We run a small filament-printing business that sells kits to club pilots who fly radio-controlled multirotors. They want a printed 250 mm quadcopter frame, sold bare, to fit with their own motors and electronics.

1. Motor axes on a square, 250 mm across its diagonal, with 5-inch (127 mm) propellers.
2. Accept 1806 motors (M2 holes, pairs 12 and 16 mm apart) and 2204 to 2206 motors (M3, pairs 16 and 19 mm apart, up to 28 mm across). A shaft clip up to 6 mm across projects below the mounting face.
3. Hold a flight controller 51 mm square, with M3 holes on a 45 mm square. It needs 25 mm of height with its posts.
4. Leave room for a receiver and a camera, each up to 50 x 25 x 20 mm, and for four speed controllers of 25 x 15 x 6 mm.
5. Hold a battery up to 90 x 35 mm with two 20 mm straps, changed without tools.
6. The frame with its hardware should weigh 122 g and carry 400 g of equipment.
7. Each motor pulls 4.5 N. A hard landing puts 25 N for a moment on any one motor mount, upward or sideways, or on the top of the frame.
8. It flies in sun and frost. Motors reach 70 °C.
9. A part broken in a crash must be replaceable at the field with a hex key and a spanner, without stripping the frame. Reaching the flight controller may take six fasteners at most.
10. The bare frame must fit our 230 x 230 x 60 mm carton.
11. We expect to sell 25 a year. Filament and bought parts should stay under 25 euros a frame.
12. Our printers have beds of 250 x 210 mm, and one person does all the bench work. There is no money for moulds.

**Design reasoning**

The diagonal puts each motor axis 88.4 mm from both centre lines. The load that matters is the landing: 25 N on one mount is more than five times the thrust, and pilots will exceed it sooner or later. So something will break, and I want it to be a cheap piece that comes off alone.

**Keeping the body out of the propellers**

A 127 mm propeller reaches inward to 88.4 - 63.5 = 24.9 mm from the centre line. The controller's 45 mm hole square with material round it needs a plate about 53 mm wide, or 26.5 mm a side, which would enter the discs near the ends. I make the body 46 mm wide and give the plate under the controller four small ears, at y = 22.5 mm, far from any disc. The propeller then clears the body's side by 1.9 mm in plan, and a corner post by 4.9 mm.

Length follows from the equipment in a row: the controller in the middle, receiver and camera beyond it. Past the inner arm screws' washers there are 63 mm at each end, for devices of 50 mm. That gives a body of 208 mm, which fits the printer bed with an 8 mm brim.

A frame printed in one piece is simplest, but it spans 206 x 208 mm. With a 5 mm brim it needs 216 mm across a 210 mm bed, and one broken arm scraps it. Carbon plates would be lighter and stiffer, but we would have to buy them cut, which the 25 euros argue against. So I print separate arms and clamp them between two plates.

The speed controllers could have a storey of their own. Another 6 mm of room and a 2.5 mm plate would take the height from 53.7 to about 62 mm, over the carton's 60. They share the arms' level instead. The gap there is 7 mm, with 66 mm of free length between the roots.

**Arms that can be thrown away**

Arms meeting at the body's centre at 45 degrees would stand out 92 mm from its side. Rooted at y = 51 mm and swept 28 degrees, they stand out 74 mm, so the moment there drops by a fifth. Arms straight across would be shorter still, at 65 mm, but then a landing on one mount twists 177 mm of thin body between the roots instead of about 100.

The shank is 11 mm wide and 8.5 mm thick, with its top edges rounded to 3 mm. Its worst slim section lies 53 mm from the motor: 25 N x 53 mm = 1,330 N mm, over a section modulus of 116 mm³, gives 11.5 MPa. Printed ASA breaks at about 35 along its layers. A plain 4 mm arm of the same width would see 45 MPa and snap. Only the motor pad is 4 mm thick. It is 29.5 mm across, so a 28 mm motor turns 0.75 mm clear of the wall inboard of it. Crossed slots take the M2 motors and four holes the M3 ones, and a 6.5 mm hole clears the shaft clip.

Two M3 screws, 17.3 mm apart, squeeze bottom plate, root and middle plate between washers. I tighten them to 400 N, which puts 13 to 14 MPa on the plastic. With friction of 0.3 on two faces each screw holds 240 N. Sideways at the motor the arm therefore slips at 240 x 17.3 / 97 = 43 N. If creep and frost take 40% of the preload, that falls to 26 N, hardly above the landing. So the root holes are drilled to a snug 3.1 mm, and a shoulder on the arm stands 0.1 mm from the middle plate's edge. A slipping arm then turns only about half a degree.

With its two screws out and its neighbour's slackened, an arm slides out sideways. The tongue's end is chamfered, so the spare finds the gap.

**A deck that opens with four nuts**

The battery goes on top, where straps reach it. Eight M3 spacers carry the deck. All are hexagonal, 5.5 mm across flats, because a round post would need soft jaws to hold it. A 25 mm spacer sunk into the deck would leave only 23 mm of bay, so I take 30 mm ones, which leave 28. Their 8 mm studs must pass the deck, a washer and a 4 mm locking nut. Without sockets, the inner spacers' studs would end 1.5 mm short of the nut's top. With 2.5 mm sockets they pass it by 1 mm.

A single lid would mean undoing all eight nuts. I split it: two deck ends stay on the corner posts, and a middle deck laps over their lugs at the four inner spacers. Four nuts free it, straight above the controller. The lap raises the battery seat by 1.5 mm. Printed in one piece and face down, that step would leave the ends hanging over the bed; as three prints, each lies flat.

The pack lies between the deck's washers, which leave 93 mm. Two slots of 48 x 3 mm take both straps. At each slot the straps turn round a rib under the deck, 1.2 mm thick and 3.8 mm deep, and pull it inward. At 30 N over 20 mm of strap a bare rib would see 24 MPa across its layers, which part at about 15. A gusset with a 3 mm foot brings this to about 2.4 MPa.

**Material, hardware and wiring**

PLA would soften on a 70 °C motor. ASA bears that and sunlight, and suits our printers. At 25 frames a year no mould pays. Plates and arms print flat, so that bending runs along the layers, and none needs supports. Deck and middle plate go face down with their ribs upward.

All twelve screws are M3 x 20, put in from below. Eight go into spacers and have a locking patch; four have locking nuts. At the corners, where no arm fills the gap, a 7 mm sleeve keeps the plates from being drawn together.

Motor leads run along the arms into the gap. An 1806's leads rise through a 5 mm ramp in the pad's wall, and a larger motor's pass the wall's ends. Signal leads come up through three 10 mm holes in the middle plate, and a further 10 mm hole at each end takes the battery lead or an antenna.

For assembly, the screws stand up through the bottom plate in a fixture. Arms and sleeves drop over them, then the middle plate, washers, nuts and spacers. The electronics go in next, then the deck ends, and the deck last. Prints creep, so the screws are tightened again after a day.

**Against the brief**

- Motor square and propellers: met at rest, with 1.9 mm to the body's side at the tightest. A slipped arm takes about 0.4 mm of that. What bending of arms and plates takes, in flight and in a landing, isn't shown and must be worked out before release. Nothing may hang out of the bay beside the propellers. A lead caught by a blade could bring the craft down on someone, so I pack cable ties in every kit, and a note to tie every lead to the posts inside the bay, with the ties' heads turned away from the blades.
- Motors: met for all the listed patterns.
- Controller: met, with 28 mm of height.
- Receiver, camera and speed controllers: met. Each device has 63 x 28 mm of floor and 28 mm of height; the four speed controllers cover 50 x 30 mm of the 66 x 46 mm between the roots, 6 mm high in a gap of 7. The inner arm screws stand 6.5 mm above the bay's floor, between the devices.
- Battery: met for size, with 93 mm for 90. Missed for safety in a crash: the pack can slide into the nuts and studs at its ends, and a pierced lithium pack burns. Those four nuts need smooth printed caps, 9 mm across and about a gram in all, which would still leave 91 mm. Friction alone would hold a plain push-on cap, and it could shake off in flight. A catch that holds it, yet lets go by hand, has to be worked out and tried. The model that follows lacks these caps, the cable ties and the note, and no kit may be sold without them.
- Mass: missed. I estimate 141 g: arms 52, plates 31, deck 18, spacers and sleeves 17, small hardware 21, caps and cable ties 2. Ribs, windows and aluminium nuts are already in that figure. The arms are the heaviest item, and I won't thin them. Four motors pull 18 N and the loaded craft would weigh 5.3 N, so I ask the buyer: will 141 g do?
- Carrying 400 g: to be tested.
- Thrust: met in the shank, at about 2 MPa; roots and plates are to be tested.
- Landing: the shank meets it on paper. Roots, plates and the deck's thin lap are to be tested. I expect about 15 MPa at the root, and the bottom plate has the least margin if such a load lasts. Should it give before an arm does, it must be made thicker than 2.5 mm. Sideways grip is 43 N when fresh, but relies on owners retightening, which the kit's note must tell them to do.
- Sun, frost and heat: ASA is chosen for them; to be tested.
- Repair: met for an arm and for a corner post, with a 2 mm key and a 5.5 mm spanner. The post comes out after six deck nuts and its own screw. Met too for an inner spacer, in the same way, for the deck with four nuts and for a deck end with six. Missed for the two lower plates, which come out only when all twelve screws do. Would the buyer accept changing the plates at the bench?
- Reaching the controller: met, with four nuts. Their caps must come off by hand.
- Carton: met, at 208 x 206 x 54 mm, or about 55 mm high once the nuts have caps.
- Cost: not costed; filament and bought parts must be priced against the 25 euros before the kit goes on sale. Printed structure, one screw length and catalogue spacers serve it.
- Printers and bench: met. Every piece fits the bed, and the only machining is drilling the root holes.

design.py (build123d, millimetres) builds the pieces and their assembly, and ends with product, the parts list, where each made piece names the folder of its shop programs. Its other words: bodies: what moves as one, the first standing still; order: each copy with the way it comes from, and how far; carries: the load of its use; yearly: how many are made in a year; spec: the ratings, loads, sizes and flows of such a product; tools: tool points with their payload.

FILE: design.py
"""Printed 250 mm quadcopter frame: two plates that clamp four arms, and a deck on eight posts, without motors or electronics."""
import math

from build123d import *


# Rotor axes, on a square: a 127 mm propeller turns below the deck and passes the corner post by 4.9
DIAGONAL = 250
MOTOR_X = MOTOR_Y = DIAGONAL / 2 * math.cos(math.radians(45))

# Body
BODY_L, BODY_W, CORNER_R = 208, 46, 4
BOTTOM_T, GAP, MIDDLE_T, BAY, DECK_T = 2.5, 7, 3.5, 28, 3.5
FIELD_L, FIELD_T = 130, 1.5  # the deck's middle is the battery seat; it laps over the two deck ends
POST_X, POST_Y, SLEEVE_D = 17.5, 98, 6
SPACER_Y = 50
ROOT_Y = 51  # where an arm's centre line crosses the row of posts
BOLT_X, BOLT_Y = 5.5, 37.5  # the inner bolt of each arm
BOLT_HOLE = 3.4  # clears M3
ROOT_HOLE = 3.1  # drilled snug on M3 in the arms and both plates, so that the screws locate the arm
LEAD_IN = 0.3  # chamfer of bed edges, bolt holes and sockets
FIT = 0.2  # clearance a side, where printed faces locate
SNUG = 0.1  # an arm's shoulder to the middle plate's edge, and root to root

# Openings in the plates
PORT_D, PORT_Y = 10, 81  # for leads and an antenna
ACCESS_D, ACCESS_PITCH, ACCESS_COUNT = 10, 18.5, 3  # in the deck, over the flight controller; in the middle plate, for its leads
SLOT_L, SLOT_W = 48, 3  # straps and ties
MIDDLE_SLOT_L = 36  # between the ears of the middle plate
TIE_D, TIE_X, TIE_Y = 3, 6, 48
WINDOW_W, WINDOW_L = 28, 62  # oval wiring window of the bottom plate
VENT_FROM, VENT_TO, VENT_W, VENT_R = 48, 94, 38, 4  # its lightening windows, pointed between the roots
VENT_KNEE_Y, VENT_KNEE_W = 63, 32  # they narrow toward the roots, where the rails bend most
BOARD_PITCH, EAR_R, EAR_BLEND = 45, 4, 3  # KK2 flight controller, M3 on a 45 mm square
TRAP_AF, TRAP_DEPTH = 5.6, 2  # traps under the ears grip M3 nuts, so that its posts are screwed in from above

# Deck and middle plate are printed face down, with open ribs on their undersides
SKIN, FIELD_SKIN, RIB = 1, 1.2, 1.2
GUSSET_W = 3  # foot of the gusset behind each strap rib of the deck
BOSS_D = 9  # round the screws and the posts' sockets
LUG_W = 11  # two lugs of each deck end reach under the deck to the inner spacers

# Arm, solid from tongue to pad: its origin lies on the underside, at POST_X, ROOT_Y
ARM_T, SHANK_W, SHANK_R = 8.5, 11, 3
ARM_L = math.hypot(MOTOR_X - POST_X, MOTOR_Y - ROOT_Y)
SWEEP = math.degrees(math.atan2(MOTOR_Y - ROOT_Y, MOTOR_X - POST_X))
PAD_D, PAD_T, PAD_BLEND = 29.5, 4, 18  # the whole pad is the seat: motors to 28 across turn 0.75 clear of its wall
SEAT_WALL, HORN_R = 2, 2.5  # the wall stands inboard of the seat, and has rounded ends
LEAD_W, LEAD_RAMP = 5, 12  # an 1806's three leads rise through the wall's middle to the shank's back
LEAD_ANGLE, LEAD_SIDE = 45, 2.25  # a larger motor's leads pass the wall's ends, which are cut back this far from their line
ROUND_FROM, ROUND_TO = 27, 57  # the rounded length of the shank
HEEL_X, HEEL_Y, HEEL_R = 12, -18, 6  # lobe of the root, toward the middle of the body
POCKET_X, POCKET_Y, POCKET_D, POCKET_DEPTH = 8, -12, 8, 5.5  # open under that lobe, clear of the load's path
CROOK, CROOK_R = 20, 15  # where the lobe runs into the shank
TOE_Y, TOE_R = 15, 20  # side of the root toward the end of the body
TUCK, TUCK_R = 3, 1.5  # the lobes reach so far between the plates
TONGUE_W, TONGUE_LEAD = 12, 1  # the clamped tongue runs along both screws; its end is chamfered to find the gap
RELIEF_D = 6.5  # clears the motor's shaft clip
M2_SLOT_W, M2_LONG, M2_SHORT, SLOT_ANGLE = 2.4, 16, 12, 45  # 1806 motor: M2, 16 x 12
M3_ALONG, M3_ACROSS = 19, 16  # 2204 to 2206 motors: M3, 19 x 16

# Bought parts
THREAD, PITCH, TIP = 3, 0.5, 0.35
HEAD_D, HEAD_H, HEAD_RIM, HEAD_TOP, KEY_AF, KEY_DEPTH = 5.7, 1.65, 0.25, 2.6, 2, 1  # ISO 7380
SCREW_L = 20  # all twelve go in from below, each on a washer
WASHER_BORE, WASHER_D, WASHER_T = 3.2, 7, 0.5  # ISO 7089
NUT_AF, NUT_HEX_H, NUT_H, NUT_COLLAR_D, NUT_COLLAR_R = 5.5, 2.4, 4, 5.2, 0.6  # ISO 10511
SPACER_AF, SPACER_L, STUD_L, TAPPED_L = 5.5, 30, 8, 10  # hexagonal M3 spacers: stud above, tapped below; their tops are sunk in the deck ends
# Both screws of an arm squeeze bottom plate, arm and middle plate between two washers, with 400 N (0.25 N m over the lock's drag, 13 MPa).
# Corner screws and deck nuts are drawn to 250 N (0.15 N m over the lock's drag).

# Levels: the frame stands on its screw heads
BOTTOM_Z = HEAD_H + WASHER_T
ARM_Z = BOTTOM_Z + BOTTOM_T
MIDDLE_Z = ARM_Z + GAP
BAY_Z = MIDDLE_Z + MIDDLE_T
DECK_Z = BAY_Z + BAY
SPACER_Z = BAY_Z + WASHER_T  # the inner spacers stand on washers on the middle plate
LAP_Y = SPACER_Y - LUG_W / 2  # where the lugs end

QUADRANTS = [(1, 1), (-1, -1), (-1, 1), (1, -1)]
ON_BED = (Align.CENTER, Align.CENTER, Align.MIN)


def four(x, y):
    return [(sx * x, sy * y) for sx, sy in QUADRANTS]


def far(places):
    """Those in the half of the body where the deck end is drawn."""
    return [(x, y) for x, y in places if y > 0]


POSTS, SPACERS, ROOTS = four(POST_X, POST_Y), four(POST_X, SPACER_Y), four(POST_X, ROOT_Y)
BOLTS, TIES = four(BOLT_X, BOLT_Y), four(TIE_X, TIE_Y)
BOARD_HOLES = four(BOARD_PITCH / 2, BOARD_PITCH / 2)
PORTS = [(0, -PORT_Y), (0, PORT_Y)]
SLOTS = [(-POST_X, 0), (POST_X, 0)]
ROOT_SCREWS = [(0, SPACER_Y - ROOT_Y), (BOLT_X - POST_X, BOLT_Y - ROOT_Y)]  # from the arm's origin


def level(part, z):
    return part.faces().filter_by(Plane.XY).filter_by_position(Axis.Z, z - 0.01, z + 0.01)


def outline(part, z):
    """The outer edges of the face at height z."""
    return level(part, z).sort_by(SortBy.AREA)[-1].outer_wire().edges()


def mouths(part, z, places):
    """The edges of the holes at these places, in the face at height z."""
    wires = [wire for face in level(part, z) for wire in face.inner_wires()]
    return [edge for x, y in places for wire in wires if (wire.bounding_box().center() - Vector(x, y, z)).length < FIT for edge in wire.edges()]


def nearest(sketch, point):
    return sketch.vertices().sort_by_distance(point)[0]


def pocket(plan):
    """Plan of the pocket under a plate of this outline. It leaves a rim, the corner posts' bosses and collars round the ports."""
    with BuildSketch() as inside:
        add(plan)
        offset(amount=-RIB, kind=Kind.INTERSECTION)
        with Locations(*four(BODY_W / 2, BODY_L / 2)):
            RectangleRounded(BODY_W - 2 * POST_X + BOSS_D, BODY_L - 2 * POST_Y + BOSS_D, BOSS_D / 2, mode=Mode.SUBTRACT)
        with Locations(*PORTS):
            Circle(PORT_D / 2 + RIB, mode=Mode.SUBTRACT)
    return inside.sketch


def make_bottom_plate():
    with BuildPart() as plate:
        with BuildSketch():
            RectangleRounded(BODY_W, BODY_L, CORNER_R)
            Ellipse(WINDOW_W / 2, WINDOW_L / 2, mode=Mode.SUBTRACT)
        extrude(amount=BOTTOM_T)
        with BuildSketch() as vents:
            Polygon((0, VENT_FROM), (VENT_KNEE_W / 2, VENT_KNEE_Y), (VENT_W / 2, VENT_TO), (-VENT_W / 2, VENT_TO), (-VENT_KNEE_W / 2, VENT_KNEE_Y), align=None)
            fillet(vents.vertices(), VENT_R)
            mirror(about=Plane.XZ)
        extrude(amount=BOTTOM_T, dir=(0, 0, 1), mode=Mode.SUBTRACT)
        with Locations(*POSTS):
            Hole(BOLT_HOLE / 2)
        with Locations(*SPACERS, *BOLTS):
            Hole(ROOT_HOLE / 2)
        chamfer(level(plate, 0).edges(), LEAD_IN)
    return plate.part


def make_middle_plate():
    inside = pocket(RectangleRounded(BODY_W, BODY_L, CORNER_R))
    with BuildSketch() as ribbing:
        add(inside)
        # Solid over each tongue, and along both edges from root to root
        for bolt, spacer in zip(BOLTS, SPACERS):
            SlotCenterPoint((Vector(bolt) + Vector(spacer)) / 2, spacer, BOSS_D, mode=Mode.SUBTRACT)
        with GridLocations(BODY_W, 0, 2, 1):
            Rectangle(2 * TUCK, 2 * (ROOT_Y + TOE_Y), mode=Mode.SUBTRACT)
        with GridLocations(0, 2 * BOLT_Y, 1, 2):
            Rectangle(2 * BOLT_X, BOSS_D, mode=Mode.SUBTRACT)
        # Bosses for the flight controller, and ribs beside the slots
        with Locations(*BOARD_HOLES):
            Circle(BOSS_D / 2, mode=Mode.SUBTRACT)
        with GridLocations(2 * POST_X - SLOT_W - RIB, 0, 2, 1):
            Rectangle(RIB, 2 * SPACER_Y, mode=Mode.SUBTRACT)
    with BuildPart() as plate:
        with BuildSketch() as plan:
            RectangleRounded(BODY_W, BODY_L, CORNER_R)
            with Locations(*BOARD_HOLES):
                Circle(EAR_R)
            fillet([v for v in plan.vertices() if abs(v.Y) < SPACER_Y and math.isclose(abs(v.X), BODY_W / 2)], EAR_BLEND)
            with Locations(*SLOTS):
                SlotOverall(MIDDLE_SLOT_L, SLOT_W, rotation=90, mode=Mode.SUBTRACT)
        extrude(amount=MIDDLE_T)
        with GridLocations(0, ACCESS_PITCH, 1, ACCESS_COUNT):
            Hole(ACCESS_D / 2)
        with Locations(*PORTS):
            Hole(PORT_D / 2)
        with Locations(*POSTS, *BOARD_HOLES):
            Hole(BOLT_HOLE / 2)
        with Locations(*SPACERS, *BOLTS):
            Hole(ROOT_HOLE / 2)
        chamfer(outline(plate, MIDDLE_T) + mouths(plate, 0, POSTS + SPACERS + BOLTS), LEAD_IN)
        with BuildSketch():
            with Locations(*BOARD_HOLES):
                RegularPolygon(TRAP_AF / 2, 6, major_radius=False, rotation=30)
        extrude(amount=TRAP_DEPTH, mode=Mode.SUBTRACT)
        extrude(ribbing.sketch, amount=MIDDLE_T - SKIN, dir=(0, 0, 1), mode=Mode.SUBTRACT)
    return plate.part


def make_deck():
    top, tray_l = DECK_T + FIELD_T, 2 * (LAP_Y - FIT)
    rib_x, rib_h = POST_X - SLOT_W / 2 - RIB, top - FIELD_SKIN
    with BuildPart() as deck:
        with BuildSketch():
            Rectangle(BODY_W, tray_l)
        extrude(amount=DECK_T)
        with BuildSketch(Plane.XY.offset(DECK_T)):
            Rectangle(BODY_W, FIELD_L)
        extrude(amount=FIELD_T)
        # The straps pull on the ribs beside their slots
        with BuildSketch():
            Rectangle(BODY_W - 2 * RIB, tray_l - 2 * RIB)
            with GridLocations(2 * POST_X - SLOT_W - RIB, 0, 2, 1):
                Rectangle(RIB, tray_l, mode=Mode.SUBTRACT)
            with GridLocations(0, ACCESS_PITCH, 1, ACCESS_COUNT):
                Circle(ACCESS_D / 2 + RIB, mode=Mode.SUBTRACT)
        extrude(amount=rib_h, mode=Mode.SUBTRACT)
        # Gussets back these ribs along the slots, so that a tight strap doesn't split them between their layers
        with BuildSketch(Plane.XZ):
            Polygon((rib_x, 0), (rib_x, rib_h), (rib_x - GUSSET_W, rib_h), align=None)
            mirror(about=Plane.YZ)
        extrude(amount=SLOT_L / 2, both=True)
        with BuildSketch():
            with Locations(*SLOTS):
                SlotOverall(SLOT_L, SLOT_W, rotation=90)
        extrude(amount=top, mode=Mode.SUBTRACT)
        with GridLocations(0, ACCESS_PITCH, 1, ACCESS_COUNT):
            Hole(ACCESS_D / 2)
        with Locations(*TIES):
            Hole(TIE_D / 2)
        with Locations(*SPACERS):
            Hole(BOLT_HOLE / 2)
        chamfer(outline(deck, top) + mouths(deck, DECK_T, SPACERS), LEAD_IN)
    return deck.part


def make_deck_end():
    spacer_corners = SPACER_AF / math.cos(math.radians(30))
    with BuildSketch() as plan:
        RectangleRounded(BODY_W, BODY_L, CORNER_R)
        Rectangle(BODY_W, BODY_L, align=(Align.CENTER, Align.MAX), mode=Mode.SUBTRACT)
        Rectangle(BODY_W, 2 * LAP_Y, mode=Mode.SUBTRACT)
        RectangleRounded(BODY_W - 2 * LUG_W, FIELD_L - 2 * RIB, CORNER_R, mode=Mode.SUBTRACT)
    inside = pocket(plan.sketch)
    with BuildPart() as end:
        extrude(plan.sketch, amount=DECK_T, dir=(0, 0, 1))
        with Locations(*far(PORTS)):
            Hole(PORT_D / 2)
        with Locations(*far(POSTS + SPACERS)):
            Hole(BOLT_HOLE / 2)
        # The posts' tops stand in round sockets, so that their studs pass the nuts' nylon rings
        with Locations(*far(POSTS)):
            Cylinder(spacer_corners / 2 + FIT, BAY_Z + SPACER_L - DECK_Z, align=ON_BED, mode=Mode.SUBTRACT)
        with Locations(*far(SPACERS)):
            Cylinder(spacer_corners / 2 + FIT, SPACER_Z + SPACER_L - DECK_Z, align=ON_BED, mode=Mode.SUBTRACT)
        chamfer(outline(end, DECK_T) + mouths(end, 0, far(POSTS + SPACERS)), LEAD_IN)
        with BuildSketch():
            add(inside)
            Rectangle(BODY_W, 2 * SPACER_Y + BOSS_D, mode=Mode.SUBTRACT)
        extrude(amount=DECK_T - SKIN, dir=(0, 0, 1), mode=Mode.SUBTRACT)
    return end.part


def arm(slot_angle):
    """A right-hand arm, with the longer motor slot at this angle to the shank."""
    along = Plane.XY.rotated((0, 0, SWEEP))  # x runs along the shank
    on_shank = along.from_local_coords
    pad = along.shift_origin(on_shank((ARM_L, 0)))
    side, butt = BODY_W / 2 - POST_X, SNUG / 2 - POST_X
    heel, crook = (HEEL_X, HEEL_Y), on_shank((CROOK, -SHANK_W / 2))
    toe = on_shank(((TOE_Y - SHANK_W / 2 * along.x_dir.X) / along.x_dir.Y, SHANK_W / 2))
    neck = [on_shank((ARM_L, way * SHANK_W / 2)) for way in (-1, 1)]
    # The tongue's flanks lie either side of the line through its screws
    (_, outer_y), (inner_x, inner_y) = ROOT_SCREWS
    slope = (inner_y - outer_y) / inner_x
    rise = TONGUE_W / 2 * math.hypot(1, slope)
    tuck = side - TUCK
    toe_side = [(tuck, TOE_Y), (tuck, outer_y + rise + slope * tuck)]
    tip = [(butt, outer_y + rise + slope * butt), (butt, HEEL_Y), ((HEEL_Y - outer_y + rise) / slope, HEEL_Y)]
    heel_side = [(tuck, outer_y - rise + slope * tuck), (tuck, HEEL_Y)]
    with BuildPart() as piece:
        with BuildSketch() as plan:
            Polygon(*toe_side, *tip, *heel_side, heel, crook, *neck, toe, align=None)
            SlotCenterPoint(on_shank((ARM_L - SEAT_WALL / 2, 0)), pad.origin, PAD_D)
            fillet([nearest(plan, on_shank((ARM_L - PAD_D / 2 - SEAT_WALL, way * SHANK_W / 2))) for way in (-1, 1)], PAD_BLEND)
            fillet(nearest(plan, crook), CROOK_R)
            fillet(nearest(plan, toe), TOE_R)
            fillet(nearest(plan, heel), HEEL_R)
            fillet([nearest(plan, corner) for corner in toe_side + heel_side], TUCK_R)
        extrude(amount=ARM_T)
        with Locations(*ROOT_SCREWS):
            Hole(ROOT_HOLE / 2)
        # Rebate for the middle plate; its shoulder faces the plate's edge
        with Locations((side + SNUG, 0, GAP)):
            Box(BODY_W, BODY_W, ARM_T, align=(Align.MAX, Align.CENTER, Align.MIN), mode=Mode.SUBTRACT)
        chamfer(level(piece, 0).edges(), LEAD_IN)
        with Locations((POCKET_X, POCKET_Y)):
            Cylinder(POCKET_D / 2, POCKET_DEPTH, align=ON_BED, mode=Mode.SUBTRACT)
        # With its two screws out, the arm slides out sideways; the spare finds the gap by these chamfers
        with BuildSketch(Plane.XZ):
            with Locations((butt, 0), (butt, GAP)):
                RegularPolygon(TONGUE_LEAD, 4)
        extrude(amount=BODY_W, mode=Mode.SUBTRACT)
        # Rounded back of the shank
        with BuildSketch(Plane(on_shank((ROUND_FROM, 0)), x_dir=along.y_dir, z_dir=along.x_dir)):
            with Locations((0, ARM_T)):
                Rectangle(2 * SHANK_W, 2 * SHANK_R)
            RectangleRounded(SHANK_W, 2 * ARM_T, SHANK_R, mode=Mode.SUBTRACT)
        extrude(amount=ROUND_TO - ROUND_FROM, mode=Mode.SUBTRACT)
        # Motor seat, the rounded ends of its wall, and the ramp for the leads
        with BuildSketch(pad.offset(PAD_T)):
            Circle(PAD_D / 2)
        extrude(amount=ARM_T, mode=Mode.SUBTRACT)
        for way in (-1, 1):
            lead = (-along.x_dir).rotate(Axis.Z, way * LEAD_ANGLE)
            with BuildSketch(Plane(pad.origin, x_dir=Vector(0, 0, 1).cross(lead), z_dir=lead)):
                with Locations((0, PAD_T)):
                    Rectangle(PAD_D + 2 * SEAT_WALL, ARM_T, align=(Align.CENTER, Align.MIN))
                with Locations((-way * (LEAD_SIDE + PAD_D / 2), 0)):
                    RectangleRounded(PAD_D, 2 * ARM_T, HORN_R, mode=Mode.SUBTRACT)
            extrude(amount=PAD_D, mode=Mode.SUBTRACT)
        with BuildSketch(Plane(pad.origin, x_dir=along.x_dir, z_dir=-along.y_dir)):
            Polygon((0, PAD_T), (0, ARM_T), (-PAD_D / 2 - LEAD_RAMP, ARM_T), (-PAD_D / 2, PAD_T), align=None)
        extrude(amount=LEAD_W / 2, both=True, mode=Mode.SUBTRACT)
        # Shaft relief, crossed slots and motor holes; their edges stay square, for the screw heads to bear on
        with BuildSketch(pad):
            Circle(RELIEF_D / 2)
            SlotCenterToCenter(M2_LONG, M2_SLOT_W, rotation=slot_angle)
            SlotCenterToCenter(M2_SHORT, M2_SLOT_W, rotation=-slot_angle)
            with GridLocations(M3_ALONG, 0, 2, 1):
                Circle(BOLT_HOLE / 2)
            with GridLocations(0, M3_ACROSS, 1, 2):
                Circle(BOLT_HOLE / 2)
        extrude(amount=PAD_T, mode=Mode.SUBTRACT)
    return piece.part


def make_right_arm():
    return arm(SLOT_ANGLE)


def make_left_arm():
    """Motors aren't handed: the slots lie to the shank as on the right arm."""
    right = arm(-SLOT_ANGLE)
    with BuildPart() as piece:
        add(mirror(right, Plane.YZ, mode=Mode.PRIVATE))
    return piece.part


def make_gap_sleeve():
    with BuildPart() as sleeve:
        Cylinder(SLEEVE_D / 2, GAP, align=ON_BED)
        Hole(BOLT_HOLE / 2)
        chamfer(sleeve.edges().filter_by(GeomType.CIRCLE).group_by(SortBy.RADIUS)[0], LEAD_IN)
    return sleeve.part


def make_hex_spacer():
    with BuildPart() as spacer:
        with BuildSketch():
            RegularPolygon(SPACER_AF / 2, 6, major_radius=False)
        extrude(amount=SPACER_L)
        with BuildSketch(Plane.XY.offset(SPACER_L)):
            Circle(THREAD / 2)
        extrude(amount=STUD_L)
        chamfer(spacer.edges().sort_by(Axis.Z)[-1], TIP)
        Cylinder(THREAD / 2, TAPPED_L, align=ON_BED, mode=Mode.SUBTRACT)
    return spacer.part


def make_screw():
    with BuildPart() as screw:
        with BuildSketch(Plane.XZ):
            with BuildLine():
                Polyline((HEAD_TOP / 2, HEAD_H), (0, HEAD_H), (0, -SCREW_L), (THREAD / 2 - TIP, -SCREW_L), (THREAD / 2, TIP - SCREW_L), (THREAD / 2, 0), (HEAD_D / 2, 0), (HEAD_D / 2, HEAD_RIM))
                RadiusArc((HEAD_TOP / 2, HEAD_H), (HEAD_D / 2, HEAD_RIM), THREAD)
            make_face()
        revolve(axis=Axis.Z)
        with BuildSketch(Plane.XY.offset(HEAD_H)):
            RegularPolygon(KEY_AF / 2, 6, major_radius=False)
        extrude(amount=-KEY_DEPTH, mode=Mode.SUBTRACT)
    return screw.part


def make_washer():
    with BuildPart() as washer:
        Cylinder(WASHER_D / 2, WASHER_T, align=ON_BED)
        Hole(WASHER_BORE / 2)
    return washer.part


def make_lock_nut():
    corner = NUT_AF / 2 / math.cos(math.radians(30))
    with BuildPart() as nut:
        Cylinder(corner, NUT_HEX_H, align=ON_BED)
        chamfer(nut.edges().filter_by(GeomType.CIRCLE), TIP)
        with BuildSketch():
            RegularPolygon(corner, 6)
        extrude(amount=NUT_HEX_H, mode=Mode.INTERSECT)
        Cylinder(NUT_COLLAR_D / 2, NUT_H, align=ON_BED)
        fillet(nut.edges().sort_by(Axis.Z)[-1], NUT_COLLAR_R)
        Hole(THREAD / 2)
    return nut.part


if __name__ == "__main__":
    right_arm, left_arm, deck_end = make_right_arm(), make_left_arm(), make_deck_end()
    sleeve, spacer = make_gap_sleeve(), make_hex_spacer()
    screw, washer, nut = make_screw(), make_washer(), make_lock_nut()
    upward = Rot(180, 0, 0)
    nut_seats = [(x, y, z) for places, z in ((BOLTS, BAY_Z), (POSTS, DECK_Z + DECK_T), (SPACERS, DECK_Z + DECK_T + FIELD_T)) for x, y in places]
    assembly = Compound(children=[
        Location((0, 0, BOTTOM_Z)) * make_bottom_plate(),  # Bottom plate-1
        Location((0, 0, MIDDLE_Z)) * make_middle_plate(),  # Middle plate-1
        Location((0, 0, DECK_Z)) * make_deck(),  # Deck-1
        *[Location((0, 0, DECK_Z), (0, 0, turn)) * deck_end for turn in (0, 180)],  # Deck end
        *[Location((x, y, ARM_Z), (0, 0, turn)) * right_arm for (x, y), turn in zip(ROOTS[:2], (0, 180))],  # Right arm
        *[Location((x, y, ARM_Z), (0, 0, turn)) * left_arm for (x, y), turn in zip(ROOTS[2:], (0, 180))],  # Left arm
        *[Location((x, y, ARM_Z)) * sleeve for x, y in POSTS],  # Gap sleeve
        *[Location((x, y, BAY_Z)) * spacer for x, y in POSTS],  # Corner post
        *[Location((x, y, SPACER_Z)) * spacer for x, y in SPACERS],  # Hex spacer
        *[Location((x, y, HEAD_H)) * upward * screw for x, y in SPACERS],  # Spacer screw
        *[Location((x, y, HEAD_H)) * upward * screw for x, y in BOLTS],  # Arm bolt
        *[Location((x, y, HEAD_H)) * upward * screw for x, y in POSTS],  # Corner screw
        *[Location((x, y, HEAD_H)) * washer for x, y in SPACERS + BOLTS + POSTS],  # Washer
        *[Location(seat) * washer for seat in nut_seats],  # Washer
        *[Location((x, y, BAY_Z)) * washer for x, y in SPACERS],  # Foot washer
        *[Location((x, y, z + WASHER_T)) * nut for x, y, z in nut_seats],  # Lock nut
    ])


def copies(name, first=1, count=4):
    return [f"{name}-{n}" for n in range(first, first + count)]


def printed(folder):
    return {"folder": folder, "material": PLASTIC, "finish": "#272d36 plastic"}


def from_below(screw, first_washer):
    """Each screw goes in with its washer already under the head."""
    steps = []
    for one, its_washer in zip(copies(screw), copies("Washer", first_washer)):
        steps.append({"group": one, "steps": [{"put": [one]}, {"put": [its_washer], "from": UP, "travel": SCREW_L + 2}]})
        steps.append({"put": [f"@{one}"], "from": DOWN, "travel": SCREW_L + 2})
    return steps


def from_above(names, travel):
    return {"put": names, "from": UP, "travel": travel}


PLASTIC = "ASA"  # bears sunlight and warm motors
UP, DOWN = [0, 0, 1], [0, 0, -1]
ARMS = copies("Right arm", count=2) + copies("Left arm", count=2)
PADS = [[x, y, ARM_Z + PAD_T] for x, y in four(MOTOR_X, MOTOR_Y)]
THRUST = 4.5  # N, an 1806 motor with a 5 inch propeller on three cells
KNOCK = 25
HEX_SPACER = {
    "bought": f"hexagonal spacer {SPACER_AF} across flats, M3 x {SPACER_L}, male-female, stud {STUD_L} long, black anodised",
    "material": "aluminium 6061-T6",
    "finish": "#30343b paint",  # black anodising
    "grams": 2.1,
    "threads": [
        {"male": False, "d": THREAD, "pitch": PITCH, "from": [0, 0, 0], "to": [0, 0, TAPPED_L]},
        {"male": True, "d": THREAD, "pitch": PITCH, "from": [0, 0, SPACER_L], "to": [0, 0, SPACER_L + STUD_L]},
    ],
}
PATCH_SCREW = {  # for the threads that have no locking nut
    "bought": f"button head screw ISO 7380 M3x{SCREW_L} with nylon locking patch DIN 267-28",
    "material": "bolt steel 23MnB4",
    "finish": "zinc steel",
    "threads": [{"male": True, "d": THREAD, "pitch": PITCH, "from": [0, 0, 0], "to": [0, 0, -SCREW_L]}],
}

product = {
    "name": "250 mm quadcopter frame",
    "yearly": 25,
    "pieces": {
        "Bottom plate": printed("bottom_plate"),
        "Middle plate": printed("middle_plate"),
        "Deck": printed("deck"),
        "Deck end": printed("deck_end"),
        "Right arm": printed("right_arm"),
        "Left arm": printed("left_arm"),
        "Gap sleeve": printed("gap_sleeve"),
        "Corner post": HEX_SPACER,
        "Hex spacer": HEX_SPACER,
        "Spacer screw": PATCH_SCREW,
        "Corner screw": PATCH_SCREW,
        "Arm bolt": {"bought": f"ISO7380 M3x{SCREW_L}", "finish": "zinc steel"},
        "Washer": {"bought": "ISO7089 M3"},
        "Foot washer": {"bought": "ISO7089 M3", "finish": "blackened steel"},
        "Lock nut": {"bought": "ISO10511 M3", "material": "aluminium 6061-T6", "finish": "aluminium"},  # the light nuts of the multirotor trade
    },
    # The frame is bolted into one body; motors, propellers and electronics are the owner's and aren't part of it.
    "bodies": {"frame": ["Bottom plate-1"]},
    "order": [
        {"put": ["Bottom plate-1"]},
        # The screws stand in a fixture and pilot all that follows.
        *from_below("Spacer screw", 1),
        *from_below("Arm bolt", 5),
        *from_below("Corner screw", 9),
        *[from_above([one], 25) for one in ARMS],
        from_above(copies("Gap sleeve"), 25),
        from_above(["Middle plate-1"], 15),
        from_above(copies("Washer", 13) + copies("Foot washer"), 10),
        from_above(copies("Lock nut"), 10),
        from_above(copies("Hex spacer") + copies("Corner post"), 10),
        # The lower frame is now whole, and stays so whenever the deck comes off.
        from_above(copies("Deck end", count=2), 15),
        from_above(["Deck-1"], 15),
        from_above(copies("Washer", 17, 8), 10),
        from_above(copies("Lock nut", 5, 8), 10),
    ],
    "tools": [{"on": "Middle plate-1", "at": [0, 0, BAY_Z], "payload_kg": 0.4}],
    "carries": [{"on": ["Middle plate-1", "Deck-1"], "newtons": 4}],
    "spec": {
        "grams": 122,
        "mates": [["Middle plate-1", f"holes {BOARD_PITCH}"]],
        "loads": [
            *[{"on": one, "newtons": THRUST, "way": UP, "at": pad} for one, pad in zip(ARMS, PADS)],
            {"on": ARMS[0], "newtons": KNOCK, "way": UP, "at": PADS[0]},
            {"on": ARMS[1], "newtons": KNOCK, "way": [0, 1, 0], "at": PADS[1]},
            {"on": "Deck-1", "newtons": KNOCK, "way": DOWN},
        ],
    },
}
